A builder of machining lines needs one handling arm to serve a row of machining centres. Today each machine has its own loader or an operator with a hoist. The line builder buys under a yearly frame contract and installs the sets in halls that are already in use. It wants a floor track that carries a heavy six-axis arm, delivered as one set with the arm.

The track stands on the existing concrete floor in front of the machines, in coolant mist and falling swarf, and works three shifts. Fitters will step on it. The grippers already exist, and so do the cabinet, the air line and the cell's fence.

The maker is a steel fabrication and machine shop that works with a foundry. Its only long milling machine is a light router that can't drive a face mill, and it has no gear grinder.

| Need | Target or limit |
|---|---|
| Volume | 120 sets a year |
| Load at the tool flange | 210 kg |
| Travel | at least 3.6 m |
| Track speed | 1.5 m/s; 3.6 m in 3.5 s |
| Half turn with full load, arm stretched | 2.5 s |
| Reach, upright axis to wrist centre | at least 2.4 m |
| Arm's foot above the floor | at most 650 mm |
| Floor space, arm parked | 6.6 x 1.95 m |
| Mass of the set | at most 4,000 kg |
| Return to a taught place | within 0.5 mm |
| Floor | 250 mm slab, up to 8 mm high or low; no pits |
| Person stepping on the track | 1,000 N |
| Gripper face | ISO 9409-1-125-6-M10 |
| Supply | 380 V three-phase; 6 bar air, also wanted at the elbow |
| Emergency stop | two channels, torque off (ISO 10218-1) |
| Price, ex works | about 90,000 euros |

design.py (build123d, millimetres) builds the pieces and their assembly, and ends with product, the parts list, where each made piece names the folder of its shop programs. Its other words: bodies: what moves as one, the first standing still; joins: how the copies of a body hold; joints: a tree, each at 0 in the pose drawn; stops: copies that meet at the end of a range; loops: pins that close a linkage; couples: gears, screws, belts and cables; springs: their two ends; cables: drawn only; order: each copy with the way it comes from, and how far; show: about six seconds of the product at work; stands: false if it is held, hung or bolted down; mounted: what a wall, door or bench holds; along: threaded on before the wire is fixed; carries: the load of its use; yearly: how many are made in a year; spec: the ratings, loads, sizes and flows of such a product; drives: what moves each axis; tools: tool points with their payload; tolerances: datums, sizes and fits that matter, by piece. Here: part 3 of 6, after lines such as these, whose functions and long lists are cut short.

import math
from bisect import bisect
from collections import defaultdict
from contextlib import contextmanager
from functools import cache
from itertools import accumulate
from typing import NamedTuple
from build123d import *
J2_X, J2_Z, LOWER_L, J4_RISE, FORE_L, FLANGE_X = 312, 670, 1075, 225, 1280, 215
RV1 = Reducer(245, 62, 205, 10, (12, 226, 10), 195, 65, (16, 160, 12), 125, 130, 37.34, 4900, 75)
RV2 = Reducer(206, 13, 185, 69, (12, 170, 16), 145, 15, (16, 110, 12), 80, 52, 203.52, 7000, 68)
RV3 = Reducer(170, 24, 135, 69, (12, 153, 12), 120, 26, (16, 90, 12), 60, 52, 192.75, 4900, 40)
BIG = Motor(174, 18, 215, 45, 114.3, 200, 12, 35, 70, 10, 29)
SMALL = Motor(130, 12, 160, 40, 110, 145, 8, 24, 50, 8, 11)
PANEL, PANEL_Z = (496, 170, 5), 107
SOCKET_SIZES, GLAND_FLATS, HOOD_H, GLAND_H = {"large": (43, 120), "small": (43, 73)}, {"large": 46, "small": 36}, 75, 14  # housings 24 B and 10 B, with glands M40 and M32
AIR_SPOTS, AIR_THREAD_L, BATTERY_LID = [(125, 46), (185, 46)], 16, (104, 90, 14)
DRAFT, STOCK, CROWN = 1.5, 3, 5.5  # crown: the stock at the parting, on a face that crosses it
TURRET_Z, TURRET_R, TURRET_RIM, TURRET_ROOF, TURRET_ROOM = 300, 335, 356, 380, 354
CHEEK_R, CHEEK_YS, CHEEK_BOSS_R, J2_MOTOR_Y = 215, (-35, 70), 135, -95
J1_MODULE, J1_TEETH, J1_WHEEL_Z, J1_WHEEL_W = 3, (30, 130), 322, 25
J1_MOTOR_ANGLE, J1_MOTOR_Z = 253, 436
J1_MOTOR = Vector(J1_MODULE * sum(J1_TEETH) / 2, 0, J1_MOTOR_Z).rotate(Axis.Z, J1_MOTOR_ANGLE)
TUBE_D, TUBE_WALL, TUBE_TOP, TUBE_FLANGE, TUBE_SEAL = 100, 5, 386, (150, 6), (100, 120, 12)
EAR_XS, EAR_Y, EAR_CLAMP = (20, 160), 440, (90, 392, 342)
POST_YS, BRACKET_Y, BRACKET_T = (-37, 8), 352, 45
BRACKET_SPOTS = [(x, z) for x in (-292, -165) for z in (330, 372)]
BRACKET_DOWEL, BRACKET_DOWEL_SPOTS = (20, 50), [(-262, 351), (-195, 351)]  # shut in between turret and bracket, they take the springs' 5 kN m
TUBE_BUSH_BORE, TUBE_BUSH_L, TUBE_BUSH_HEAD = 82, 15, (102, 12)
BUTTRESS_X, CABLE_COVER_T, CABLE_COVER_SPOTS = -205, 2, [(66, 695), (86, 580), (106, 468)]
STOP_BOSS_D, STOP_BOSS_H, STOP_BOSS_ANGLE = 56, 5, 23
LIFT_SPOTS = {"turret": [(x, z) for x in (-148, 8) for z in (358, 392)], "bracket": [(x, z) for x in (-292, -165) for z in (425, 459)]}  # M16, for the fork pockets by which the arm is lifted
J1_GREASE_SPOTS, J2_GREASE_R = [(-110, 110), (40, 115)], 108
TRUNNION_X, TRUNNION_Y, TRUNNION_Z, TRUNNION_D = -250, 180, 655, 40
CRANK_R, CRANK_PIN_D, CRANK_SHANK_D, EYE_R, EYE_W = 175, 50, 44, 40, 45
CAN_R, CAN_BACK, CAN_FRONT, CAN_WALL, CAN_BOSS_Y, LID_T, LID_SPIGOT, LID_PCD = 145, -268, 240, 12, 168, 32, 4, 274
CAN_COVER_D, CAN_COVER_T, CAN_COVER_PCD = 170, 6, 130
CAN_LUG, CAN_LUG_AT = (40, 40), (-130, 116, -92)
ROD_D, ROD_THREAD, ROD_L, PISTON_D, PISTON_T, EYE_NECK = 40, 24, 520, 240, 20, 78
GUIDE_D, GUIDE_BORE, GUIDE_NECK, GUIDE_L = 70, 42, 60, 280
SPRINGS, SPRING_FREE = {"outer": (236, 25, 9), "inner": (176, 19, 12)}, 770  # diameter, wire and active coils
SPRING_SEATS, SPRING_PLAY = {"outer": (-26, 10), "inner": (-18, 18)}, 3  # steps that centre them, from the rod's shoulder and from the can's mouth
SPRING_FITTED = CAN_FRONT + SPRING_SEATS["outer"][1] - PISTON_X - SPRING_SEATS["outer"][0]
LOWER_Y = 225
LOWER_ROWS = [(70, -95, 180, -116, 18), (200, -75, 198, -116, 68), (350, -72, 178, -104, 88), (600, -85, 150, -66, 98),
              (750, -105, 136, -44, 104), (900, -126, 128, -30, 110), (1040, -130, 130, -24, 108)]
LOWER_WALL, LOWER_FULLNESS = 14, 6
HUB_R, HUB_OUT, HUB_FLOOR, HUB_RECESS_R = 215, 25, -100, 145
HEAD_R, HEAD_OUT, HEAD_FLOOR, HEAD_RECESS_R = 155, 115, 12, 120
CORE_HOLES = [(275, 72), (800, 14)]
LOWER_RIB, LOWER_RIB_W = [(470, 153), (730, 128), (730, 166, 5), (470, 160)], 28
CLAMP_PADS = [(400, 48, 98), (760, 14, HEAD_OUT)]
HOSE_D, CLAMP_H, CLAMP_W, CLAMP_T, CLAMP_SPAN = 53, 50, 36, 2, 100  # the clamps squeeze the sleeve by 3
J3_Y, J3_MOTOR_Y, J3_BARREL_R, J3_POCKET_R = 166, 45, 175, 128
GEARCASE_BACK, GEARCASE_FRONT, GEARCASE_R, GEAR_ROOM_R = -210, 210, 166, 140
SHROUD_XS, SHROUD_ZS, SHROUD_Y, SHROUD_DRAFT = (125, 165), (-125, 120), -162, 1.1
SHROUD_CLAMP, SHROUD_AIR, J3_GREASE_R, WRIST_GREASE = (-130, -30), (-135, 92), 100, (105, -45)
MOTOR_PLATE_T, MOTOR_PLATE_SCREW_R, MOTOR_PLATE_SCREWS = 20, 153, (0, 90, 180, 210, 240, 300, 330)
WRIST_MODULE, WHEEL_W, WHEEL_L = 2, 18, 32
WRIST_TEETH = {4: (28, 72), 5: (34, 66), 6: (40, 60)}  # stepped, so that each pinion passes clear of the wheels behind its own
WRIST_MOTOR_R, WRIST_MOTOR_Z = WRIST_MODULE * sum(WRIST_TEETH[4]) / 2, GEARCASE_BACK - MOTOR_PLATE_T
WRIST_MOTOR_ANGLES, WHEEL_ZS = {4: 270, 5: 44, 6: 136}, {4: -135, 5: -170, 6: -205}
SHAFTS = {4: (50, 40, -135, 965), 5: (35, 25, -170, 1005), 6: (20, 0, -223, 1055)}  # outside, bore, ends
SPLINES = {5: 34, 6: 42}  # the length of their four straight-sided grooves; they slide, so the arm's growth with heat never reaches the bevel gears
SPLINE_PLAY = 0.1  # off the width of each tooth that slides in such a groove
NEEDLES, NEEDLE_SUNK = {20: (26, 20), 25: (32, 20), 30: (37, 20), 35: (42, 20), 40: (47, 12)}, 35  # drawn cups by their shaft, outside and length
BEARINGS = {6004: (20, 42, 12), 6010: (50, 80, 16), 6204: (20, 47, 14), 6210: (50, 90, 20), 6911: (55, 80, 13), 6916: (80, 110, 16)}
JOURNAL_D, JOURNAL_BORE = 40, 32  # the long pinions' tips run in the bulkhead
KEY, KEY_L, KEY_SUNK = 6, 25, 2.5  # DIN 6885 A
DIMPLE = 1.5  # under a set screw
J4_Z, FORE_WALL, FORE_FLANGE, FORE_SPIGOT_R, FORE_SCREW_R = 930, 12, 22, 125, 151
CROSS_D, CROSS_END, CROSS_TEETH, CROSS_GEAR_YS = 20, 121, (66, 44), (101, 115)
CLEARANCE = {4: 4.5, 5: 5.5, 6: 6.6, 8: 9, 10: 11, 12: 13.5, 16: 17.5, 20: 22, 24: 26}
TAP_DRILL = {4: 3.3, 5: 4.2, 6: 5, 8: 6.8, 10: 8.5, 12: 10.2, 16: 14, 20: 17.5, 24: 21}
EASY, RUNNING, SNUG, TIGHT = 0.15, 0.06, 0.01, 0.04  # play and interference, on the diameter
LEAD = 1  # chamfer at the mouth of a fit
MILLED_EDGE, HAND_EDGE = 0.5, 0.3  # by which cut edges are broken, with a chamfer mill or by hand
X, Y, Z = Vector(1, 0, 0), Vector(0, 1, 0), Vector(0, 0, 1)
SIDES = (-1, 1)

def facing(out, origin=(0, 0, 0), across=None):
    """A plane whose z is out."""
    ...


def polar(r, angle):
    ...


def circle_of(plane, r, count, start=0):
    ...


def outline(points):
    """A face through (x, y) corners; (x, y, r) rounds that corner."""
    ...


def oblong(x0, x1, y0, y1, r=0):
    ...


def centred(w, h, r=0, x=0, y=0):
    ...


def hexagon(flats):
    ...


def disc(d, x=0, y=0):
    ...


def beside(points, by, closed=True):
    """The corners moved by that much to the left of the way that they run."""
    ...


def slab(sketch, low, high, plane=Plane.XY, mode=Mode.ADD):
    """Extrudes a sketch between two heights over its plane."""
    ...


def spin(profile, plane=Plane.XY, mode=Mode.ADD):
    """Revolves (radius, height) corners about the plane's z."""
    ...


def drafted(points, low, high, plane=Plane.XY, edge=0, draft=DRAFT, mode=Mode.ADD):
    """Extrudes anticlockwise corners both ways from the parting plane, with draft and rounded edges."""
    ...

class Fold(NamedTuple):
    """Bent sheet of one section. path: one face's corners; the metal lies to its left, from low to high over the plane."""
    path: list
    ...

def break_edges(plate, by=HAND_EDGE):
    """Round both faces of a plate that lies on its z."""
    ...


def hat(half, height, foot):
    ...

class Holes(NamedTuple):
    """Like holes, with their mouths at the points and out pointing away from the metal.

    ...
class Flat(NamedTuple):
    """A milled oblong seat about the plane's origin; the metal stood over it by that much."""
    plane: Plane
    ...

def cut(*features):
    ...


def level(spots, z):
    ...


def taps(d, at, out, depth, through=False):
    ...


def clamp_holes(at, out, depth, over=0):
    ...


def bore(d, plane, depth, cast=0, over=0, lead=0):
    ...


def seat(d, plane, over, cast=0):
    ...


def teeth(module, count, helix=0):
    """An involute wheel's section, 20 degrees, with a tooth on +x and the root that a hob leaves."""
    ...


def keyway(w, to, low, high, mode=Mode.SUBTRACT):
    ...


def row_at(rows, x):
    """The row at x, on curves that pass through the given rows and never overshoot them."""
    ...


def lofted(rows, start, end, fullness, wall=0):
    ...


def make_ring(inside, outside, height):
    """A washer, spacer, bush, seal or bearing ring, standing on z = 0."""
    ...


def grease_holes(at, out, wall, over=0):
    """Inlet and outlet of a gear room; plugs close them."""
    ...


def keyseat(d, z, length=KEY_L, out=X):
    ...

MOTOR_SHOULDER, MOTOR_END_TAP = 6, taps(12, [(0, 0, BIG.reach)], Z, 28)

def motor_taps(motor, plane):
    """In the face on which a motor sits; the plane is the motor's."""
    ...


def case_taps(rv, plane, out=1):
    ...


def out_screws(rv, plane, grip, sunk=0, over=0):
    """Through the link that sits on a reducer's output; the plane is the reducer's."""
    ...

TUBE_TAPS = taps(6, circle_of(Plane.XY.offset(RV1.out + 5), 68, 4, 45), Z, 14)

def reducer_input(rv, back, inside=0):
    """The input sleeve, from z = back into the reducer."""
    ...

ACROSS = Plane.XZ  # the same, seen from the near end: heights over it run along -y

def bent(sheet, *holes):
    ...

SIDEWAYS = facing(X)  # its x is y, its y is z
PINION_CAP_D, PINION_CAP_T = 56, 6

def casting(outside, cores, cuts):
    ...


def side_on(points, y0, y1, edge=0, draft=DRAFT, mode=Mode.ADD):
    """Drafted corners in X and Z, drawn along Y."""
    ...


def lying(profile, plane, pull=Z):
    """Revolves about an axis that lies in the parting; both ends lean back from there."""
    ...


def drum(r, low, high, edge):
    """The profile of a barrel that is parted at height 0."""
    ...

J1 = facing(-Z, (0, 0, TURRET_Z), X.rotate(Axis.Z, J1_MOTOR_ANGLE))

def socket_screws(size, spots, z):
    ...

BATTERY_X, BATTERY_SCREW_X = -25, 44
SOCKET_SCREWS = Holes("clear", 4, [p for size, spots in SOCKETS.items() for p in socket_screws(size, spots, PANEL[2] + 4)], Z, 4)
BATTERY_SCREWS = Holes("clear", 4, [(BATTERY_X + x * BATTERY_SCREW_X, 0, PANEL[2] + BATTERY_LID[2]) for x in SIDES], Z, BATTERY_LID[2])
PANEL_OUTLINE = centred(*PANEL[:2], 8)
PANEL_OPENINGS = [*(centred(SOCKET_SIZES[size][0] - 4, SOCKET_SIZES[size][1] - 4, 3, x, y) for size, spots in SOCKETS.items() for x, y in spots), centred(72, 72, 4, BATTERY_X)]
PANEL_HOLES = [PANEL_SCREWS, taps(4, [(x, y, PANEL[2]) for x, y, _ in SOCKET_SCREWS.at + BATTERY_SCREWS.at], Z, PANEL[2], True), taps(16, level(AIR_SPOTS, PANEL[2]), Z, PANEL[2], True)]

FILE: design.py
def make_connector_panel():
    with BuildPart() as panel:
        slab(PANEL_OUTLINE, 0, PANEL[2])
        break_edges(panel)
        for opening in PANEL_OPENINGS:
            slab(opening, 0, PANEL[2], mode=Mode.SUBTRACT)
        cut(*PANEL_HOLES)
    return panel.part


def make_socket(size):
    w, h = SOCKET_SIZES[size]
    with BuildPart() as socket:
        slab(centred(w + 8, h + 26, 8), 0, 4)
        slab(centred(w, h, 5), 4, 20)
        slab(centred(w - 5, h - 5, 3), -22, 0)
        slab(centred(w - 8, h - 8, 3), 8, 20, mode=Mode.SUBTRACT)
        for side in SIDES:  # locking levers, on the long sides
            for end in SIDES:
                slab([(end * (h / 2 - y), z, 3) for y, z in ((26, 7), (14, 7), (5, 34), (22, 34))], *sorted((side * (w / 2 + 0.2), side * (w / 2 + 3.5))), SIDEWAYS)
                slab(disc(7, end * (h / 2 - 19), 13), *sorted((side * (w / 2 - 1), side * (w / 2 + 5))), SIDEWAYS)
        cut(SOCKET_SCREWS._replace(at=socket_screws(size, [(0, 0)], 4)))
    return socket.part


def make_plug(size):
    w, h = SOCKET_SIZES[size]
    with BuildPart() as plug:
        slab(centred(w, h, 5), 20, HOOD_H)
        fillet(plug.faces().sort_by(Axis.Z)[-1].edges(), 4)
        slab(centred(w - 8, h - 8, 3), 8, 20)
        slab(Rot(0, 0, 30) * outline(hexagon(GLAND_FLATS[size])), HOOD_H, HOOD_H + GLAND_H)
    return plug.part


def make_socket_cover():
    w, h = SOCKET_SIZES["small"]
    with BuildPart() as cover:
        slab(centred(w, h, 5), 20, 28)
        fillet(cover.faces().sort_by(Axis.Z)[-1].edges(), 3)
        slab(centred(w - 8, h - 8, 3), 8, 20)
    return cover.part


def make_battery_case():
    """Its cells keep the encoders' turns."""
    with BuildPart() as case:
        slab(centred(*BATTERY_LID[:2], 10, BATTERY_X), PANEL[2], PANEL[2] + BATTERY_LID[2])
        slab(centred(70, 70, 4, BATTERY_X), -60, PANEL[2])
        cut(BATTERY_SCREWS)
    return case.part


def make_air_port():
    with BuildPart() as port:
        slab(hexagon(22), 0, 9)
        spin([(4, -AIR_THREAD_L), (8, -AIR_THREAD_L), (8, 0), (9, 0), (9, 22), (4, 22)])
        slab(disc(8), 0, 9, mode=Mode.SUBTRACT)
    return port.part


TUBE_Z = RV1.out + 5
TUBE_SCREWS = Holes("clear", 6, [Vector(p) + Z * TUBE_FLANGE[1] for p in TUBE_TAPS.at], Z, TUBE_FLANGE[1])
TUBE_PROFILE = [(TUBE_D / 2 - TUBE_WALL, TURRET_Z - TUBE_TOP), (TUBE_D / 2 - 1, TURRET_Z - TUBE_TOP), (TUBE_D / 2, TURRET_Z - TUBE_TOP + 3), (TUBE_D / 2, TUBE_Z),
                (TUBE_FLANGE[0] / 2, TUBE_Z), (TUBE_FLANGE[0] / 2, TUBE_Z + TUBE_FLANGE[1]), (TUBE_D / 2 - TUBE_WALL, TUBE_Z + TUBE_FLANGE[1])]


def make_cable_tube():
    with BuildPart() as tube:
        spin(TUBE_PROFILE)
        cut(TUBE_SCREWS)
    return tube.part


def make_tube_bush():
    """Its flared mouth keeps the cables off the tube's rim."""
    r, neck, (d, h) = TUBE_BUSH_BORE / 2, (TUBE_D + TIGHT) / 2 - TUBE_WALL, TUBE_BUSH_HEAD
    with BuildPart() as bush:
        spin([(r, -TUBE_BUSH_L, 2), (neck - LEAD, -TUBE_BUSH_L), (neck, LEAD - TUBE_BUSH_L), (neck, 0), (d / 2, 0), (d / 2, h, 1.5), (r, h, 8)])
    return bush.part


J1_WHEEL_SCREWS = Holes("clear", 8, circle_of(Plane.XY.offset(J1_WHEEL_W), 78, 6), Z, J1_WHEEL_W, 9)
J1_INPUT_TAPS = taps(8, circle_of(Plane.XY.offset(TURRET_Z - J1_WHEEL_Z), 78, 6), -Z, 11, True)


def make_j1_wheel():
    with BuildPart() as wheel:
        slab(teeth(J1_MODULE, J1_TEETH[1]), 0, J1_WHEEL_W)
        cut(bore(RV1.input_d + 2 * SNUG, Plane.XY.offset(J1_WHEEL_W), J1_WHEEL_W + 1), J1_WHEEL_SCREWS)
    return wheel.part


def make_j1_input():
    with BuildPart() as sleeve:
        reducer_input(RV1, TURRET_Z - TURRET_ROOM + 4, TUBE_D + 4)
        spin(oblong(RV1.input_d / 2, 90, TURRET_Z - J1_WHEEL_Z, TURRET_Z - J1_WHEEL_Z + 11))
        cut(J1_INPUT_TAPS)
    return sleeve.part


class Gear(NamedTuple):
    """A spur gear with a keyed hub, along z. Its flanks stay as hobbed and hardened, where a gear grinder would finish them"""
    module: float
    count: int
    face: tuple
    hub: tuple
    hub_d: float
    bore: float
    key: tuple  # width, and its floor from the axis
    screw_z: float = None
    dimple: float = 0
    journal: tuple = ()  # beyond the teeth
    seat_end: float = None  # from here on the bore is relieved

    def ends(self):
        return min(self.face + self.hub), max(self.face + self.hub + self.journal)

    def set_screw(self):
        return taps(6, [(-self.hub_d / 2, 0, self.screw_z)], -X, (self.hub_d - self.bore) / 2 + 1, True)

    def set_screw_seat(self):
        return facing(-X, (self.dimple - self.bore / 2 - 8, 0, self.screw_z)).location


def make_gear(gear):
    with BuildPart() as wheel:
        slab(teeth(gear.module, gear.count), *gear.face)
        if gear.hub:
            slab(disc(gear.hub_d), *gear.hub)
        (low, high), r = gear.ends(), gear.bore / 2
        if gear.journal:
            spin([(0, gear.journal[0]), (JOURNAL_D / 2, gear.journal[0]), (JOURNAL_D / 2, high - LEAD), (JOURNAL_D / 2 - LEAD, high), (0, high)])
        far = [(r, gear.seat_end), (JOURNAL_BORE / 2, gear.seat_end), (JOURNAL_BORE / 2, high)] if gear.journal else [(r, high - LEAD), (r + LEAD, high)]
        spin([(0, low), (r + LEAD, low), (r, low + LEAD), *far, (0, high)], mode=Mode.SUBTRACT)
        keyway(*gear.key, low, high)
        if gear.screw_z is not None:
            cut(gear.set_screw())
    return wheel.part


def motor_pinion(motor, module, count, start, width):
    return Gear(module, count, (start, start + width), (MOTOR_SHOULDER, start), motor.shaft + 20, motor.shaft, (motor.key, motor.shaft / 2 + 3.3), 14)


def keyed_hub(d):
    return d, (KEY, d / 2 + KEY - KEY_SUNK + 0.3)


J1_PINION = motor_pinion(BIG, J1_MODULE, J1_TEETH[0], J1_MOTOR_Z - J1_WHEEL_Z - J1_WHEEL_W - 1, J1_WHEEL_W + 2)._replace(screw_z=None)
J1_CAP_Z = J1_PINION.face[1] - 20
J4_BEARING_Z = WHEEL_ZS[4] + WHEEL_L
BULKHEAD_Z, JOURNAL_SUNK = J4_BEARING_Z - 5, NEEDLES[JOURNAL_D][1] + 2
WRIST_PINIONS = {n: motor_pinion(SMALL, WRIST_MODULE, WRIST_TEETH[n][0], z - 2 - WRIST_MOTOR_Z, WHEEL_W + 4) for n, z in WHEEL_ZS.items()}
LONG_PINIONS = [n for n, gear in WRIST_PINIONS.items() if gear.face[1] > SMALL.reach]
WRIST_PINIONS |= {n: WRIST_PINIONS[n]._replace(journal=(WRIST_PINIONS[n].face[1], BULKHEAD_Z + JOURNAL_SUNK - WRIST_MOTOR_Z), seat_end=SMALL.reach + 2) for n in LONG_PINIONS}
WRIST_WHEELS = {n: Gear(WRIST_MODULE, WRIST_TEETH[n][1], (z, z + WHEEL_W), (z + WHEEL_W, z + WHEEL_L), SHAFTS[n][0] + 22, *keyed_hub(SHAFTS[n][0]), z + WHEEL_L - 7, DIMPLE) for n, z in WHEEL_ZS.items()}
CROSS_GEARS = [Gear(WRIST_MODULE, count, CROSS_GEAR_YS, (), 0, *keyed_hub(CROSS_D)) for count in CROSS_TEETH]


def make_j1_pinion():
    """An end screw and a cap, sunk in its face, clamp it against the shoulder of the motor's shaft."""
    with BuildPart() as pinion:
        add(make_gear(J1_PINION))
        slab(disc(PINION_CAP_D + 1), J1_CAP_Z, J1_PINION.face[1], mode=Mode.SUBTRACT)
    return pinion.part


# ---- Turret

J2 = facing(Y, (J2_X, CHEEK_YS[1], J2_Z))
J1_MOTOR_PLANE = facing(-Z, J1_MOTOR, -X)
J2_MOTOR_PLANE = facing(Y, (J2_X, J2_MOTOR_Y, J2_Z), -Z)
TRUNNION = facing(Y, (TRUNNION_X, 0, TRUNNION_Z))
J2_CASE_SCREWS = Holes("clear", RV2.case_screws[0], case_taps(RV2, J2.offset(CHEEK_YS[0] - CHEEK_YS[1])).at, -Y, CHEEK_YS[1] - CHEEK_YS[0] - RV2.body, 2, over=1.5)
PIN_PCD, PIN_HEAD = 62, (82, 8)
J1_PILOT = bore(BIG.pilot, Plane(J1_MOTOR), 21, 108)
CLAMP_SPOTS = [(x * CLAMP_SPAN / 2, 0) for x in SIDES]
J1_MOTOR_SEAT = [Flat(Plane(J1_MOTOR - Y * 10), 216, 208, 8), J1_PILOT]
EAR_SEAT = Flat(Plane(EAR_CLAMP), 160, CLAMP_W + 8, 6.5)
CHEEK_SEATS = [seat(2 * CHEEK_R + 4, J2, STOCK, 360), bore(2 * RV2.body_r, J2, 32, 362), seat(2 * RV2.body_r, J2.offset(-RV2.body), 2, 230), seat(120, TRUNNION.offset(POST_YS[1]), STOCK, TRUNNION_D)]
TRUNNION_HOLE = Holes("ream", TRUNNION_D, [(TRUNNION_X, POST_YS[1], TRUNNION_Z)], Y, POST_YS[1] - POST_YS[0] + STOCK, through=True, over=STOCK)
TURRET_PADS = [Flat(facing(Y, (-228, BRACKET_Y, 350)), 210, 110, STOCK), Flat(facing(Y, (sum(EAR_XS) / 2, EAR_Y, 328)), 140, 56, 6)]
BRACKET_DOWELS = Holes("ream", BRACKET_DOWEL[0], [(x, BRACKET_Y, z) for x, z in BRACKET_DOWEL_SPOTS], Y, BRACKET_DOWEL[1] / 2 + 2)
TURRET_GREASE = [grease_holes(level(J1_GREASE_SPOTS, TURRET_ROOF - 3), Z, TURRET_ROOF - 3 - TURRET_ROOM, 1.5), grease_holes([(J2_X + x * J2_GREASE_R, J2_MOTOR_Y, J2_Z) for x in SIDES], -Y, 41)]


def on_rear(x, y, z, draft):
    """A face that looks backward from that x at the parting, and leans in by its draft."""
    lean = math.tan(math.radians(draft))
    return facing(Vector(-1, math.copysign(lean, y), 0).normalized(), (x + abs(y) * lean, y, z), Vector(-math.copysign(lean, y), -1, 0).normalized())


def rear_taps(d, x, spots, depth, through=False):
    faces = [on_rear(x, y, z, SEAT_DRAFT) for y, z in spots]
    return taps(d, [face.origin for face in faces], faces[0].z_dir, depth, through)


SEAT_DRAFT, MOTOR_SEAT_XS, BRACKET_SEAT_XS = 1.1, (-172, 32), (-328, -128)
CABLE_COVER = on_rear(BUTTRESS_X, -1, 0, DRAFT)
STOP_BOSS = facing(X.rotate(Axis.Y, STOP_BOSS_ANGLE), (J2_X, 0, J2_Z), Y).offset(CHEEK_R + STOP_BOSS_H)
TURRET_TAPS = [taps(6, [CABLE_COVER.from_local_coords(p) for p in CABLE_COVER_SPOTS], CABLE_COVER.z_dir, 10), taps(16, [(x, -TURRET_R - 0.2, z) for x, z in LIFT_SPOTS["turret"]], -Y, 26),
               taps(16, [STOP_BOSS.origin], STOP_BOSS.z_dir, 18),  # for a stop that narrows the range of J2
               rear_taps(8, MOTOR_SEAT_XS[0], [(y, 395) for y in (-152, -177, -202)], 10), rear_taps(12, BRACKET_SEAT_XS[0], [(287, z) for z in (336, 368)], 16, True)]  # for the user's cable clamps
TURRET_CUTS = [
    seat(2 * RV1.lip_r + 10, J1, STOCK, 400), bore(2 * RV1.body_r, J1, RV1.body + 2, 402), case_taps(RV1, J1), bore(TUBE_SEAL[1], facing(-Z, (0, 0, TURRET_ROOM)), TUBE_SEAL[2], 106),
    *J1_MOTOR_SEAT, motor_taps(BIG, J1_MOTOR_PLANE), EAR_SEAT, taps(6, [Vector(EAR_CLAMP) + Vector(p) for p in CLAMP_SPOTS], Z, 13),
    *CHEEK_SEATS, TRUNNION_HOLE, *TURRET_TAPS,
    *TURRET_PADS, taps(16, [(x, BRACKET_Y, z) for x, z in BRACKET_SPOTS], Y, 32), BRACKET_DOWELS, *TURRET_GREASE,
    seat(2 * CHEEK_BOSS_R + 4, facing(-Y, J2_MOTOR_PLANE.origin), STOCK, 100), bore(BIG.pilot, facing(-Y, J2_MOTOR_PLANE.origin), 8, 104), motor_taps(BIG, J2_MOTOR_PLANE), J2_CASE_SCREWS,
    seat(PIN_HEAD[0] + 4, facing(-Y, (TRUNNION_X, POST_YS[0], TRUNNION_Z)), STOCK, TRUNNION_D), taps(6, circle_of(TRUNNION.offset(POST_YS[0]), PIN_PCD / 2, 3, 90), -Y, 13),
    Holes("drill", 48, [(294, -22, 405)], X, 20, through=True, over=3),  # for a stop that narrows the range of J1, if the user wants one
    clamp_holes([(*polar(300, angle), TURRET_RIM + 1) for angle in (50, 105, 215, 310)], Z, TURRET_RIM - TURRET_Z + 8)]


@cache
def turret_outside():
    with BuildPart() as table:
        side_on([(-360, 290), (360, 290), (360, TURRET_RIM - 8), (255, TURRET_RIM), (225, TURRET_ROOF), (-225, TURRET_ROOF), (-255, TURRET_RIM), (-360, TURRET_RIM - 8)], -340, 340, draft=1.1)
        spin([(0, 288), (TURRET_R - 6, 288), (TURRET_R, 304), (TURRET_R, 342), (TURRET_R - 12, TURRET_RIM - 4), (264, TURRET_RIM + 1), (234, TURRET_ROOF + 1), (0, TURRET_ROOF + 1)], mode=Mode.INTERSECT)
    with BuildPart() as pedestal:
        side_on([(70, 340), (295, 340), (295, 455), (380, 520), (312, 640), (110, 640)], -160, CHEEK_YS[1] - 6, 6)
        slab([(-160, 330), (70, 330), (70, 650), (-25, 650), (-36, 520), (-150, 372)], 0, 400, SIDEWAYS, Mode.INTERSECT)
        spin([(0, -80), (RV2.body_r + 6, -80), (RV2.body_r + 3, CHEEK_YS[0] + 5), (0, CHEEK_YS[0] + 5)], facing(Y, (J2_X, 0, J2_Z)), Mode.SUBTRACT)
    with BuildPart() as buttress:
        side_on(oblong(BUTTRESS_X, -122, 340, 725), -135, 5)
        slab([(-132, 330), (10, 330), (10, 730), (-78, 730), (-132, 430)], -210, -110, SIDEWAYS, Mode.INTERSECT)
    with BuildPart() as turret:
        add([table.part, pedestal.part, buttress.part])
        back, face, boss = CHEEK_YS[0], CHEEK_YS[1] + STOCK, J2_MOTOR_Y - STOCK
        spin([(0, boss), (CHEEK_BOSS_R - 2, boss), (CHEEK_BOSS_R + 4, back, 8), (CHEEK_R - 1, back, 12), (CHEEK_R, 0), (CHEEK_R - 2, face), (0, face)], facing(Y, (J2_X, 0, J2_Z)))
        side_on([(-318, 345), (-120, 345), (-120, 640, 30), (62, 670, 30), (62, 345), (150, 345), (150, 850), (-262, 738, 60), (-322, 668, 60)], CHEEK_YS[0] + 1, 2)
        spin(drum(54, POST_YS[0] - STOCK, POST_YS[1] + STOCK, 0), TRUNNION)
        side_on([(110, 780), (215, 850), (190, 925, 14), (108, 905, 14)], -30, 14, 6)  # lug for such a stop of J2
        add(lying([(0, -22), (STOP_BOSS_D / 2 + 3, -22), (STOP_BOSS_D / 2, 0), (0, 0)], STOP_BOSS, Y))
        side_on(oblong(*MOTOR_SEAT_XS, 335, J1_MOTOR_Z + 10, 16), -TURRET_R - 0.2, 0, draft=SEAT_DRAFT)  # J1 motor's seat
        side_on(oblong(*BRACKET_SEAT_XS, 300, 402, 16), -20, BRACKET_Y + STOCK, draft=SEAT_DRAFT)
        side_on(oblong(*EAR_XS, 299, TURRET_RIM + 2, 16), 0, EAR_Y + STOCK)
    return turret.part

@cache
def turret_cores():
    """The rooms under the table and in the pedestal; those in the cheek; and the buttress's channel."""
    ring, groove, motor = RV1.lip_r + 2, TURRET_RIM - 24, (J1_MOTOR.X, J1_MOTOR.Y)
    with BuildPart() as pedestal:
        side_on([(94, 378), (ring + 6, 378), (ring + 6, 322), (278, 322), (278, 470), (122, 590)], -140, CHEEK_YS[1] - 24)
        slab([(-122, 315), (60, 315), (60, 640), (-8, 640), (-19, 513), (-122, 378)], 0, 400, SIDEWAYS, Mode.INTERSECT)
        slab(disc(2 * RV2.body_r + 40, J2_X, J2_Z), -100, 150, ACROSS, Mode.SUBTRACT)
    with BuildPart() as outer:
        spin([(ring, 296), (TURRET_R - 17, 296), (TURRET_R - 17, groove, 8), (ring, groove, 8)])
        slab(outline(oblong(-308, -148, -4, BRACKET_Y - 40, 10)) - disc(2 * ring - 6), 295, 380)
        slab(disc(150, *motor), 290, 350, mode=Mode.SUBTRACT)
    with BuildPart() as rooms:
        side_on(oblong(-316, -138, 256, 325), 0, BRACKET_Y - 30, draft=1.1)  # print under the bracket's seat
        add(turret_outside(), mode=Mode.SUBTRACT)
        spin([(0, 245), (TURRET_R + 3, 252), (TURRET_R + 3, 297), (201, 297), (201, TURRET_ROOM, 2), (56, TURRET_ROOM), (53, TURRET_ROOM + 3), (53, 490), (0, 492)])
        add([pedestal.part, outer.part])
        slab(disc(110, *motor), 314, TURRET_ROOM - 2)
        slab(disc(164, *motor), TURRET_ROOM - 4, J1_MOTOR_Z - 20)
        slab(outline(oblong(-158, 12, -135, -20, 8)) + outline(oblong(-187, -140, -112, -26, 8)) - disc(146), TURRET_ROOM - 4, J1_MOTOR_Z - 14)
        slab(outline(oblong(-200, -140, -4, 160, 8)) & disc(398), TURRET_ROOM - 4, 380)
    with BuildPart() as cheek:
        spin([(0, -136), (52, -135), (54, -78), (84, -78, 4), (84, -62), (117, -55, 8), (117, 3), (184, 3), (184, 0), (188, 0), (188, 39), (182, 45), (182, CHEEK_YS[1] + STOCK), (181, 115), (0, 116)], facing(Y, (J2_X, 0, J2_Z)))
    with BuildPart() as channel:
        slab([(4, 446), (4, 700), (-62, 700, 6), (-110, 446, 6)], -185, -142, SIDEWAYS)
        side_on(oblong(-187, -140, 444, 702), 0, 50)
    return rooms.part, cheek.part, channel.part


def make_turret():
    return casting(turret_outside(), turret_cores(), TURRET_CUTS)


CABLE_COVER_OUTLINE = [(47, 450, 6), (123, 450, 6), (77, 712, 6), (47, 712, 6)]
CABLE_COVER_SCREWS = Holes("clear", 6, level(CABLE_COVER_SPOTS, CABLE_COVER_T), Z, CABLE_COVER_T)


def make_cable_cover():
    with BuildPart() as cover:
        slab(CABLE_COVER_OUTLINE, 0, CABLE_COVER_T)
        cut(CABLE_COVER_SCREWS)
    return cover.part


BRACKET_OUTLINE = [(-322, 308, 10), (-134, 308, 10), (-134, 410, 40), (-195, 715, 45), (-308, 715, 45)]
BRACKET_SCREWS = Holes("clear", 16, level(BRACKET_SPOTS, 0), -Z, BRACKET_T)
BRACKET_CUTS = [Holes("ream", TRUNNION_D, [(TRUNNION_X, TRUNNION_Z, BRACKET_T)], Z, BRACKET_T, through=True), BRACKET_SCREWS, taps(6, circle_of(Plane((TRUNNION_X, TRUNNION_Z, 0)), PIN_PCD / 2, 3, 90), -Z, 13),
                Holes("ream", BRACKET_DOWEL[0], level(BRACKET_DOWEL_SPOTS, BRACKET_T), Z, BRACKET_DOWELS.depth), taps(16, level(LIFT_SPOTS["bracket"], 0), -Z, 26)]


def make_balancer_bracket():
    with BuildPart() as bracket:
        slab(BRACKET_OUTLINE, 0, BRACKET_T)
        break_edges(bracket)
        cut(*BRACKET_CUTS)
    return bracket.part


CLAMP = Fold(hat(CLAMP_H / 2, CLAMP_H, 36), CLAMP_T, -CLAMP_W / 2, CLAMP_W / 2, ACROSS)
CLAMP_SCREWS = Holes("clear", 6, level(CLAMP_SPOTS, CLAMP_T), Z, CLAMP_T)


def make_hose_clamp():
    return bent(CLAMP, CLAMP_SCREWS)


# ---- Balancer: x runs from its trunnions to the crank pin

CAN_MOUTH, CAN_BOSSES = facing(X, (CAN_FRONT, 0, 0)), [facing(Y * side, (0, side * CAN_BOSS_Y, 0)) for side in SIDES]
CAN_BORE, CAN_THROAT, BUSH_D, BUSH_L, BUSH_FLANGE = 255, 249, 46, 30, 3.8
CAN_COVER_TAPS = taps(8, circle_of(facing(X, (CAN_BACK, 0, 0)), CAN_COVER_PCD / 2, 2), -X, CAN_WALL + 4, True)
CAN_CUTS = [seat(2 * CAN_R + 12, CAN_MOUTH, 8, CAN_THROAT), bore(CAN_BORE, CAN_MOUTH, 6, CAN_THROAT), taps(10, circle_of(CAN_MOUTH, LID_PCD / 2, 12, 15), X, 22), CAN_COVER_TAPS,
            *(feature for boss in CAN_BOSSES for feature in (seat(100, boss, 5), bore(BUSH_D, boss, BUSH_L + 1, lead=LEAD)))]


@cache
def can_outside():
    with BuildPart() as can:
        add(lying([(0, CAN_BACK - 20), (20, CAN_BACK), (CAN_COVER_D / 2 + 4, CAN_BACK), (CAN_R, CAN_BACK + 8, 42), (CAN_R, 175), (CAN_R + 3, 190), (CAN_R + 3, CAN_FRONT + CROWN), (0, CAN_FRONT + CROWN)], facing(X)))
        for side in SIDES:
            add(lying([(0, 110), (68, 110), (46, CAN_BOSS_Y + STOCK), (0, CAN_BOSS_Y + STOCK)], facing(Y * side)))
            drafted(centred(*CAN_LUG, 12, CAN_LUG_AT[0], side * CAN_LUG_AT[1]), CAN_LUG_AT[2], 0, edge=4)  # these lugs keep it from rolling away on the bench
    return can.part


@cache
def can_core():
    r, floor = CAN_R - CAN_WALL, CAN_BACK + CAN_WALL + 4
    with BuildPart() as core:
        spin([(0, CAN_BACK - 62), (CAN_COVER_D / 2 + 4, CAN_BACK - 60), (CAN_COVER_D / 2 + 4, CAN_BACK), (45, CAN_BACK), (45, floor), (r, floor, 28), (r, -70), (r - 6, -40), (r - 6, 40), (r, 70),
              (r, 160), (CAN_THROAT / 2, 195), (CAN_THROAT / 2, CAN_FRONT + 70), (0, CAN_FRONT + 73)], facing(X))
    return core.part


def make_balancer_can():
    return casting(can_outside(), [can_core()], CAN_CUTS)


LID_RIM = [(CAN_BORE / 2 - 1, -LID_SPIGOT), (CAN_BORE / 2 - 0.04, 1 - LID_SPIGOT), (CAN_BORE / 2 - 0.04, 0), (CAN_R + 2, 0), (CAN_R + 2, LID_T - 2), (CAN_R, LID_T)]
LID_RS, LID_ZS = [(d + SPRING_PLAY) / 2 for d, _, _ in SPRINGS.values()] + [GUIDE_NECK / 2], [-LID_SPIGOT, *(z for _, z in SPRING_SEATS.values()), LID_T]
LID_SEATS = [(r, z) for k, r in enumerate(LID_RS) for z in LID_ZS[k:k + 2]]
LID_SCREWS = Holes("clear", 10, circle_of(Plane.XY.offset(LID_T), LID_PCD / 2, 12, 15), Z, LID_T)


def make_balancer_lid():
    with BuildPart() as lid:
        spin(LID_RIM + LID_SEATS[::-1])
        cut(LID_SCREWS)
    return lid.part


GUIDE_END = LID_T - GUIDE_L
GUIDE_PROFILE = [(GUIDE_NECK / 2 - LEAD, LID_T), ((GUIDE_NECK - RUNNING) / 2, LID_T - LEAD), ((GUIDE_NECK - RUNNING) / 2, LID_ZS[2]), (GUIDE_D / 2, LID_ZS[2]),
                 (GUIDE_D / 2, GUIDE_END), (GUIDE_BORE / 2, GUIDE_END), (GUIDE_BORE / 2, LID_T)]
GUIDE_SEATS = [bore(BUSH_D, facing(out, (0, 0, z)), BUSH_L + 1, lead=LEAD) for z, out in ((LID_T, Z), (GUIDE_END, -Z))]


def make_rod_guide():
    """With a bush in each end it holds rod and piston on the can's axis."""
    with BuildPart() as guide:
        spin(GUIDE_PROFILE)
        cut(*GUIDE_SEATS)
    return guide.part


CAN_COVER_SCREWS = Holes("clear", 8, circle_of(Plane.XY.offset(CAN_COVER_T), CAN_COVER_PCD / 2, 2), Z, CAN_COVER_T)


def make_balancer_cover():
    with BuildPart() as cover:
        slab(disc(CAN_COVER_D), 0, CAN_COVER_T)
        break_edges(cover)
        cut(CAN_COVER_SCREWS)
    return cover.part


ROD_TAIL, ROD_NOSE, ROD_RELIEF = 52, 30, (19.4, 6)
ROD_PROFILE = [(0, -ROD_TAIL), (10, -ROD_TAIL), (ROD_THREAD / 2, 2 - ROD_TAIL), (ROD_THREAD / 2, 0), (ROD_D / 2, 0), (ROD_D / 2, ROD_L), (ROD_RELIEF[0] / 2, ROD_L), (ROD_RELIEF[0] / 2, ROD_L + ROD_RELIEF[1]),
               (ROD_THREAD / 2, ROD_L + ROD_RELIEF[1]), (ROD_THREAD / 2, ROD_L + ROD_NOSE - 2), (10, ROD_L + ROD_NOSE), (0, ROD_L + ROD_NOSE)]
ROD_THREADS = [(-ROD_TAIL, -12), (ROD_L + ROD_RELIEF[1], ROD_L + ROD_NOSE)]
ROD_PIN, ROD_PIN_Z, TOMMY_D, TOMMY_Z = 6, 22, 12, -16  # from the rod's front shoulder
ROD_HOLES = [Holes("ream", ROD_PIN, [(ROD_THREAD / 2, 0, ROD_L + ROD_PIN_Z)], X, ROD_THREAD, through=True), Holes("drill", TOMMY_D, [(ROD_D / 2, 0, ROD_L + TOMMY_Z)], X, ROD_D, through=True)]


def make_balancer_rod():
    """A tommy bar tightens it in the eye, and a cross pin locks it there."""
    with BuildPart() as rod:
        spin(ROD_PROFILE)
        cut(*ROD_HOLES)
    return rod.part


def make_balancer_spring(which):
    d, wire, _ = SPRINGS[which]
    return make_ring(d - 2 * wire, d, SPRING_FITTED)


PISTON_BACK, PISTON_BORE, PISTON_RECESS = -36, ROD_THREAD + 0.1, 56
PISTON_RS, PISTON_ZS = [(d - SPRING_PLAY) / 2 - wire for d, wire, _ in reversed(SPRINGS.values())] + [PISTON_D / 2], [0, *(z for z, _ in reversed(SPRING_SEATS.values())), PISTON_BACK]
PISTON_STEPS = [(r, z) for k, r in enumerate(PISTON_RS) for z in PISTON_ZS[k:k + 2]]


def make_balancer_piston():
    with BuildPart() as piston:
        spin([*PISTON_STEPS, (PISTON_RECESS / 2, PISTON_BACK), (PISTON_RECESS / 2, -PISTON_T), (PISTON_BORE / 2, -PISTON_T), (PISTON_BORE / 2, 0)])
    return piston.part


EYE_BORE = CRANK_PIN_D + 6
EYE_OUTLINE = [(-EYE_NECK, -24), (-EYE_R - 8, -24, 10), (-22, -EYE_R, 30), (EYE_R, -EYE_R, EYE_R - 1), (EYE_R, EYE_R, EYE_R - 1), (-22, EYE_R, 30), (-EYE_R - 8, 24, 10), (-EYE_NECK, 24)]
EYE_CUTS = [bore(EYE_BORE, Plane.XY.offset(EYE_W), EYE_W), taps(ROD_THREAD, [(-EYE_NECK, 0, EYE_W / 2)], -X, ROD_NOSE + 4),
            Holes("ream", ROD_PIN, [(ROD_PIN_Z - EYE_NECK, 0, EYE_W)], Z, EYE_W, through=True)]


def make_rod_eye():
    with BuildPart() as eye:
        slab(EYE_OUTLINE, 0, EYE_W)
        cut(*EYE_CUTS)
    return eye.part


def make_trunnion_bush():
    with BuildPart() as bush:
        spin([(TRUNNION_D / 2, -BUSH_L), ((BUSH_D + TIGHT) / 2, -BUSH_L), ((BUSH_D + TIGHT) / 2, 0), (30, 0), (30, BUSH_FLANGE), (TRUNNION_D / 2, BUSH_FLANGE)])
    return bush.part


PIN_L = BRACKET_T + 32
PIN_PROFILE = [(0, -PIN_L), (TRUNNION_D / 2 - 1, -PIN_L), (TRUNNION_D / 2 - 0.03, 2 - PIN_L), (TRUNNION_D / 2 - 0.03, 0), (PIN_HEAD[0] / 2, 0), (PIN_HEAD[0] / 2, PIN_HEAD[1] - 1), (PIN_HEAD[0] / 2 - 1, PIN_HEAD[1]), (0, PIN_HEAD[1])]
PIN_SCREWS = Holes("clear", 6, circle_of(Plane.XY.offset(PIN_HEAD[1]), PIN_PCD / 2, 3, 90), Z, PIN_HEAD[1])


def make_trunnion_pin():
    with BuildPart() as pin:
        spin(PIN_PROFILE)
        cut(PIN_SCREWS)
    return pin.part


CRANK_SEAT, CRANK_SHANK_L, CRANK_JOURNAL = TRUNNION_Y - LOWER_Y - 25, 50, 48
CRANK_SCREW = Holes("clear", 12, [(0, 0, CRANK_JOURNAL + 8)], Z, CRANK_JOURNAL + 8 + CRANK_SHANK_L)
CRANK_PROFILE = [(CLEARANCE[12] / 2, -CRANK_SHANK_L), (CRANK_SHANK_D / 2 - 1, -CRANK_SHANK_L), (CRANK_SHANK_D / 2 - 0.02, 2 - CRANK_SHANK_L), (CRANK_SHANK_D / 2 - 0.02, 0), (CRANK_PIN_D / 2 - 0.03, 0),
                 (CRANK_PIN_D / 2 - 0.03, CRANK_JOURNAL), (38, CRANK_JOURNAL), (38, CRANK_JOURNAL + 7), (37, CRANK_JOURNAL + 8), (CLEARANCE[12] / 2, CRANK_JOURNAL + 8)]


def make_crank_pin():
    with BuildPart() as pin:
        spin(CRANK_PROFILE)
    return pin.part


# ---- Lower arm

LOWER_J2, LOWER_J3 = Plane((0, 0, CHEEK_YS[1] - LOWER_Y)), Plane((LOWER_L, 0, J3_Y - LOWER_Y))
HUB_FACE, HEAD_FACE = LOWER_J2.origin.Z + RV2.out, LOWER_J3.origin.Z + RV3.out
J2_OUT_SCREWS = out_screws(RV2, LOWER_J2, HUB_FLOOR - HUB_FACE, 2)
J3_OUT_SCREWS = out_screws(RV3, LOWER_J3, HEAD_FLOOR - HEAD_FACE, 2)
CRANK_PLANE = Plane((0, -CRANK_R, CRANK_SEAT))
LOWER_CUTS = [
    *(feature for x, z, rv in ((0, HUB_FACE, RV2), (LOWER_L, HEAD_FACE, RV3)) for feature in (bore(2 * rv.spigot_r, facing(-Z, (x, 0, z)), 6, over=STOCK), seat(2 * rv.out_r + 12, facing(-Z, (x, 0, z)), STOCK, 2 * rv.spigot_r))),
    J2_OUT_SCREWS, J3_OUT_SCREWS, seat(80, CRANK_PLANE, STOCK), bore(CRANK_SHANK_D, CRANK_PLANE, CRANK_SHANK_L + 0.5),
    taps(12, [(0, -CRANK_R, CRANK_SEAT - CRANK_SHANK_L - 0.5)], Z, CRANK_SEAT - CRANK_SHANK_L - HUB_FACE - STOCK, True),
    *(Flat(Plane(pad), 70, 150, 8) for pad in CLAMP_PADS), *(taps(6, [(x, y + s, z) for s, _ in CLAMP_SPOTS], Z, 12) for x, y, z in CLAMP_PADS),
    clamp_holes([(x * 115, -145, HUB_FLOOR) for x in SIDES], Z, HUB_FLOOR - HUB_FACE - STOCK),
    *(clamp_holes([(LOWER_L + 97, y * 97, z) for y in SIDES], out, 75) for z, out in ((HEAD_OUT, Z), (HEAD_FACE + STOCK, -Z)))]


@cache
def lower_arm_outside():
    with BuildPart() as arm:
        lofted(LOWER_ROWS, LOWER_ROWS[0][0], LOWER_ROWS[-1][0], LOWER_FULLNESS)
        for plane, rv, r, face, out in ((Plane.XY, RV2, HUB_R, HUB_FACE, HUB_OUT), (Plane((LOWER_L, 0, 0)), RV3, HEAD_R, HEAD_FACE, HEAD_OUT)):
            spin([(0, face - STOCK), (rv.out_r + 2, face - STOCK), (rv.out_r + 4, face + STOCK), *drum(r, face + STOCK, out, 8)[1:]], plane)
        drafted(LOWER_RIB, -LOWER_RIB_W / 2, LOWER_RIB_W / 2)
        for x, y, z in CLAMP_PADS:
            drafted(centred(56, 136, 14), 0, 28, Plane((x, y, z + STOCK - 28)), draft=5)
        spin([(0, HEAD_FLOOR), (HEAD_RECESS_R - 3, HEAD_FLOOR, 8), (HEAD_RECESS_R, HEAD_OUT + 1), (0, HEAD_OUT + 1)], Plane((LOWER_L, 0, 0)), Mode.SUBTRACT)
    return arm.part


@cache
def lower_arm_cores():
    r = HUB_RECESS_R + 3
    with BuildPart() as rim:
        spin([(0, HUB_FLOOR - 0.5), (HUB_R - 20, HUB_FLOOR - 0.5, 10), (HUB_R - 18, HUB_OUT - 18, 10), (0, HUB_OUT - 18)])
        slab(oblong(-HUB_R, HUB_R, -HUB_R, -55), HUB_FLOOR - 1, HUB_OUT, mode=Mode.SUBTRACT)
    with BuildPart() as recess:  # open to the rear, where the balancer's rod swings
        drafted([(r, r, r - 4), (-r, r, r - 4), (-r, -75, 30), (-235, -135), (-150, -245), (150, -245), (235, -135), (r, -75, 30)], HUB_FLOOR, 95)
        add(rim.part)
        spin([(0, HUB_FLOOR), (39, HUB_FLOOR), (36, CRANK_SEAT + STOCK), (0, CRANK_SEAT + STOCK)], Plane((0, -CRANK_R, 0)), Mode.SUBTRACT)
        spin([(0, CRANK_SEAT - 45), (17, CRANK_SEAT - 45, 3), (19, CRANK_SEAT + 5), (0, CRANK_SEAT + 5)], Plane((0, -CRANK_R, 0)))
    with BuildPart() as shank_core:
        lofted(LOWER_ROWS, LOWER_ROWS[0][0], LOWER_ROWS[-1][0], LOWER_FULLNESS - 1, LOWER_WALL)
        slab(disc(2 * HUB_R - 4) + outline(oblong(0, 120, -HUB_R, HUB_R)), -150, 150, mode=Mode.SUBTRACT)
        slab(disc(2 * HEAD_RECESS_R + 36, LOWER_L) + outline(oblong(LOWER_L - 90, LOWER_L, -HEAD_R, HEAD_R)), -150, 150, mode=Mode.SUBTRACT)
        for x, y in CORE_HOLES:
            low = row_at(LOWER_ROWS, x)[3]
            spin([(0, low - 45), (26.5, low - 45), (29, low + 25), (0, low + 25)], Plane((x, y, 0)))
    return recess.part, shank_core.part


def make_lower_arm():
    return casting(lower_arm_outside(), lower_arm_cores(), LOWER_CUTS)


def make_input_gear(rv, flange):
    """It is keyed on the shaft of the motor, whose flange lies at that z."""
    back = flange + MOTOR_SHOULDER
    with BuildPart() as gear:
        reducer_input(rv, back)
        slab(disc(BIG.shaft), back, back + BIG.reach - 4, mode=Mode.SUBTRACT)
        keyway(BIG.key, BIG.shaft / 2 + 3.3, back, back + BIG.reach - 4)
    return gear.part


# ---- Elbow housing, about J3. J4_AXIS has z along the forearm, x to its left and y up.

J3 = facing(Y, (0, J3_Y, 0))
J3_MOTOR_PLANE = facing(Y, (0, J3_MOTOR_Y, 0), -Z)
J4_AXIS = facing(X, (0, 0, J4_RISE))
GEARCASE_REAR, GEARCASE_NOSE = facing(-X, (GEARCASE_BACK, 0, J4_RISE)), J4_AXIS.offset(GEARCASE_FRONT)
PLATE_DOWEL_ANGLES = (105, 315)
BULKHEAD_SPOTS = circle_of(J4_AXIS.offset(BULKHEAD_Z), 78, 4, 22)
JOURNAL_SEATS = Holes("bore", NEEDLES[JOURNAL_D][0], [J4_AXIS.from_local_coords((*polar(WRIST_MOTOR_R, WRIST_MOTOR_ANGLES[n]), BULKHEAD_Z)) for n in LONG_PINIONS], -X, JOURNAL_SUNK + 1, lead=LEAD)
ELBOW_GREASE = [grease_holes([(x * J3_GREASE_R, J3_MOTOR_Y, 0) for x in SIDES], -Y, 31), taps(10, BULKHEAD_SPOTS, -X, 30, True)]


def on_shroud(side, y, z):
    """The drafted front or rear of the wall beside the J3 motor."""
    lean = math.tan(math.radians(SHROUD_DRAFT))
    return facing(Vector(side, -lean, 0).normalized(), (SHROUD_XS[side > 0] + side * y * lean, y, z), Z)


SHROUD_CLAMP_SEAT, AIR_SEATS = on_shroud(1, *SHROUD_CLAMP), [on_shroud(side, *SHROUD_AIR) for side in SIDES]
AIR_TAPS = [taps(16, [at.origin], at.z_dir, AIR_THREAD_L + 0.5, True) for at in AIR_SEATS]
SUNK_CLAMPS = Holes("drill", 14, circle_of(J3_MOTOR_PLANE, 78, 4), -Y, 7, over=STOCK)  # the clamp screws' heads lie under the motor's seat
AIR_WAY = Holes("drill", TAP_DRILL[16], [AIR_SEATS[0].origin], AIR_SEATS[0].z_dir, 20, through=True)  # where the two tap drills meet
ELBOW_CUTS = [
    *ELBOW_GREASE, taps(6, [SHROUD_CLAMP_SEAT.from_local_coords(p) for p in CLAMP_SPOTS], SHROUD_CLAMP_SEAT.z_dir, 13),
    *AIR_TAPS, AIR_WAY, SUNK_CLAMPS,
    Holes("face", 90, [J4_AXIS.from_local_coords((*polar(WRIST_MOTOR_R, WRIST_MOTOR_ANGLES[6]), GEARCASE_BACK + 28))], -X, 0, over=28),  # room for the J6 pinion
    seat(2 * GEARCASE_R + 4, GEARCASE_REAR, 2, 278), bore(BEARINGS[6010][1], facing(-X, (BULKHEAD_Z, 0, J4_RISE)), 21, 72, lead=LEAD), JOURNAL_SEATS,
    taps(8, [J4_AXIS.from_local_coords((*polar(MOTOR_PLATE_SCREW_R, a), GEARCASE_BACK)) for a in MOTOR_PLATE_SCREWS], -X, 16),
    Holes("ream", 8, [J4_AXIS.from_local_coords((*polar(MOTOR_PLATE_SCREW_R, a), GEARCASE_BACK)) for a in PLATE_DOWEL_ANGLES], -X, 14),
    seat(2 * GEARCASE_R + 8, GEARCASE_NOSE, CROWN + 0.5, 244), bore(2 * FORE_SPIGOT_R, GEARCASE_NOSE, 8, 244), taps(12, circle_of(GEARCASE_NOSE, FORE_SCREW_R, 12, 15), X, 24),
    seat(2 * J3_BARREL_R + 4, J3, STOCK, 260), bore(2 * RV3.body_r, J3, 39, 264), case_taps(RV3, J3)._replace(depth=28),
    seat(BIG.pcd + 22, facing(-Y, J3_MOTOR_PLANE.origin), STOCK, 108), bore(BIG.pilot, facing(-Y, J3_MOTOR_PLANE.origin), 8, 108), motor_taps(BIG, J3_MOTOR_PLANE),
    clamp_holes(BULKHEAD_SPOTS, -X, 30), clamp_holes(circle_of(J3_MOTOR_PLANE.offset(31), 78, 4), Y, 34),
    taps(16, [(J3_BARREL_R - 3, 130, 0)], X, 18), taps(12, [(sum(SHROUD_XS) / 2, SHROUD_Y - 6, z) for z in (-85, -25)], -Y, 22)]  # for the user's valves


ELBOW_BODY = [(-150, -70, 30), (60, -150, 30), (168, -130, 20), (200, 130), (-192, 130)]


def gear_case():
    back, front, r = GEARCASE_BACK - CROWN, GEARCASE_FRONT + CROWN, GEARCASE_R
    return lying([(0, back), (r, back), (r, -178, 8), (154, -166, 8), (154, -95, 40), (136, -30, 60), (136, 130, 30), (r + 2, 172, 12), (r + 2, front), (0, front)], J4_AXIS, Y)


@cache
def elbow_outside():
    with BuildPart() as housing:
        add(gear_case())
        spin(drum(J3_BARREL_R, -22, J3_Y + STOCK, 0), facing(Y))
        side_on(ELBOW_BODY, -18, 105, 8)
        side_on(oblong(*SHROUD_XS, *SHROUD_ZS, 14), SHROUD_Y, 0, 4, SHROUD_DRAFT)
        for z in (-85, -25):
            spin([(0, 0), (13, 0), (12, 8), (0, 8)], facing(-Y, (sum(SHROUD_XS) / 2, SHROUD_Y + 2, z)))
        spin([(0, -175), (J3_POCKET_R + 3.5, -175), (J3_POCKET_R, 0), (0, 0)], facing(Y), Mode.SUBTRACT)
    return housing.part


@cache
def elbow_cores():
    wall, floor, back = BULKHEAD_Z, J3_MOTOR_Y - STOCK, J3_MOTOR_Y + 31
    with BuildPart() as corners:
        slab(beside([(x, z, 12) for x, z, *_ in ELBOW_BODY], 17), -88, -floor + 5, ACROSS)
        slab(disc(2 * J3_BARREL_R - 46), -90, 0, ACROSS, Mode.SUBTRACT)
        slab(oblong(-200, 100, -200, 40), -90, 0, ACROSS, Mode.SUBTRACT)
    with BuildPart() as lip:
        slab(outline(beside([(x, z, 12) for x, z, *_ in ELBOW_BODY], 17)) + disc(2 * J3_BARREL_R - 38), -floor, 1, ACROSS)
        add(corners.part)
        add(gear_case(), mode=Mode.SUBTRACT)
    with BuildPart() as barrel:
        spin([(0, -70), (J3_POCKET_R - 2, -70), (J3_POCKET_R, -1), (J3_POCKET_R, floor + 5), (109, floor + 5), (109, floor), (54, floor), (54, back), (138, back, 8), (138, J3_Y - 40), (132, J3_Y - 34),
              (132, J3_Y + STOCK), (131, J3_Y + 40), (0, J3_Y + 40)], facing(Y))
        add(lip.part)
    with BuildPart() as core:
        spin([(0, GEARCASE_BACK - 74), (GEARCASE_R + 4, GEARCASE_BACK - 70), (GEARCASE_R + 4, GEARCASE_BACK - 2), (GEAR_ROOM_R, GEARCASE_BACK - 2), (GEAR_ROOM_R, wall, 4), (36, wall), (36, wall + 30),
              (134, wall + 30, 6), (120, -30, 60), (123, 150), (123, GEARCASE_FRONT + 70), (0, GEARCASE_FRONT + 74)], J4_AXIS)
        spin([(0, -150), (J3_POCKET_R + 12, -150), (J3_POCKET_R + 12, back - 20), (153, back - 10), (153, J3_Y), (0, J3_Y)], facing(Y), Mode.SUBTRACT)
    return core.part, barrel.part


def make_elbow_housing():
    return casting(elbow_outside(), elbow_cores(), ELBOW_CUTS)


WRIST_MOTOR_PLANES = {n: Plane((*polar(WRIST_MOTOR_R, angle), WRIST_MOTOR_Z), x_dir=Y * (1 if angle < 180 else -1)) for n, angle in WRIST_MOTOR_ANGLES.items()}
MOTOR_PLATE_SCREW_HOLES = Holes("clear", 8, [(*polar(MOTOR_PLATE_SCREW_R, a), WRIST_MOTOR_Z) for a in MOTOR_PLATE_SCREWS], -Z, MOTOR_PLATE_T, 9)
MOTOR_PLATE_DOWELS = Holes("ream", 8, [(*polar(MOTOR_PLATE_SCREW_R, a), GEARCASE_BACK) for a in PLATE_DOWEL_ANGLES], Z, MOTOR_PLATE_T, through=True)
MOTOR_PLATE_GREASE = grease_holes([(x * WRIST_GREASE[0], WRIST_GREASE[1], WRIST_MOTOR_Z) for x in SIDES], -Z, MOTOR_PLATE_T)
MOTOR_PLATE_CUTS = [MOTOR_PLATE_SCREW_HOLES, MOTOR_PLATE_DOWELS, MOTOR_PLATE_GREASE, bore(BEARINGS[6004][1], Plane.XY.offset(GEARCASE_BACK), 12, lead=LEAD), bore(30, Plane.XY.offset(GEARCASE_BACK - 12), 2),
                    *(bore(SMALL.pilot, Plane((p.origin.X, p.origin.Y, GEARCASE_BACK)), MOTOR_PLATE_T + 0.3, SMALL.pilot - 3) for p in WRIST_MOTOR_PLANES.values()),
                    *(motor_taps(SMALL, p)._replace(depth=MOTOR_PLATE_T, through=True) for p in WRIST_MOTOR_PLANES.values())]


def motor_plate_outline():
    return disc(2 * GEARCASE_R) + [outline(centred(SMALL.frame + 4, SMALL.frame + 4, 12, p.origin.X, p.origin.Y)) for p in WRIST_MOTOR_PLANES.values()]


def make_motor_plate():
    with BuildPart() as plate:
        slab(motor_plate_outline(), WRIST_MOTOR_Z, GEARCASE_BACK)
        break_edges(plate, MILLED_EDGE)
        cut(*MOTOR_PLATE_CUTS)
    return plate.part


SPLINE_WAYS = (X, Y, -X, -Y)


def shaft_cuts(n):
    d, _, _, end = SHAFTS[n]
    front = [keyseat(d, end - (SPLINES[n] - KEY) / 2, SPLINES[n] + KEY, out) for out in SPLINE_WAYS] if n in SPLINES else [keyseat(d, end - 18)]
    return [keyseat(d, WHEEL_ZS[n] + WHEEL_L / 2), *front]


def make_needle_bearing(shaft):
    """Its drawn cup is oversize until it is pressed in."""
    outside, length = NEEDLES[shaft]
    return make_ring(shaft + 0.02, outside * 1.0016, length)


SPACER_T = 5
SPACER_Z = WHEEL_ZS[6] - SPACER_T


def make_spacer(length):
    """Between the inner ring of a bearing and what is next on its shaft of 20."""
    return make_ring(CROSS_D + 0.2, 25, length)


def needle_seats(n):
    """For the sealed bearings of the next shaft inside."""
    if n == 6:
        return []
    (d, length), (start, end) = NEEDLES[SHAFTS[n + 1][0]], SHAFTS[n][2:]
    return [Holes("ream", d, [(0, 0, start)], -Z, length + 1), Holes("ream", d, [(0, 0, end)], Z, NEEDLE_SUNK + length + 1)]


def dimple(n):
    return Holes("drill", 6.2, [(-SHAFTS[n][0] / 2, 0, WRIST_WHEELS[n].screw_z)], -X, DIMPLE)


def spline_hole(n, end):
    """In the tail of a gear; it centres on that shaft's outside."""
    r, floor = (SHAFTS[n][0] + RUNNING) / 2, end - SPLINES[n] - 2
    with BuildSketch(mode=Mode.PRIVATE) as hole:
        Circle(r)
        with PolarLocations(r, len(SPLINE_WAYS)):
            Rectangle(2 * (KEY_SUNK - EASY), KEY - SPLINE_PLAY, mode=Mode.SUBTRACT)
    slab(hole.sketch, floor, end, mode=Mode.SUBTRACT)
    spin([(0, end - 3), (r - KEY_SUNK, end - 3), (r + LEAD / 2, end), (0, end)], mode=Mode.SUBTRACT)
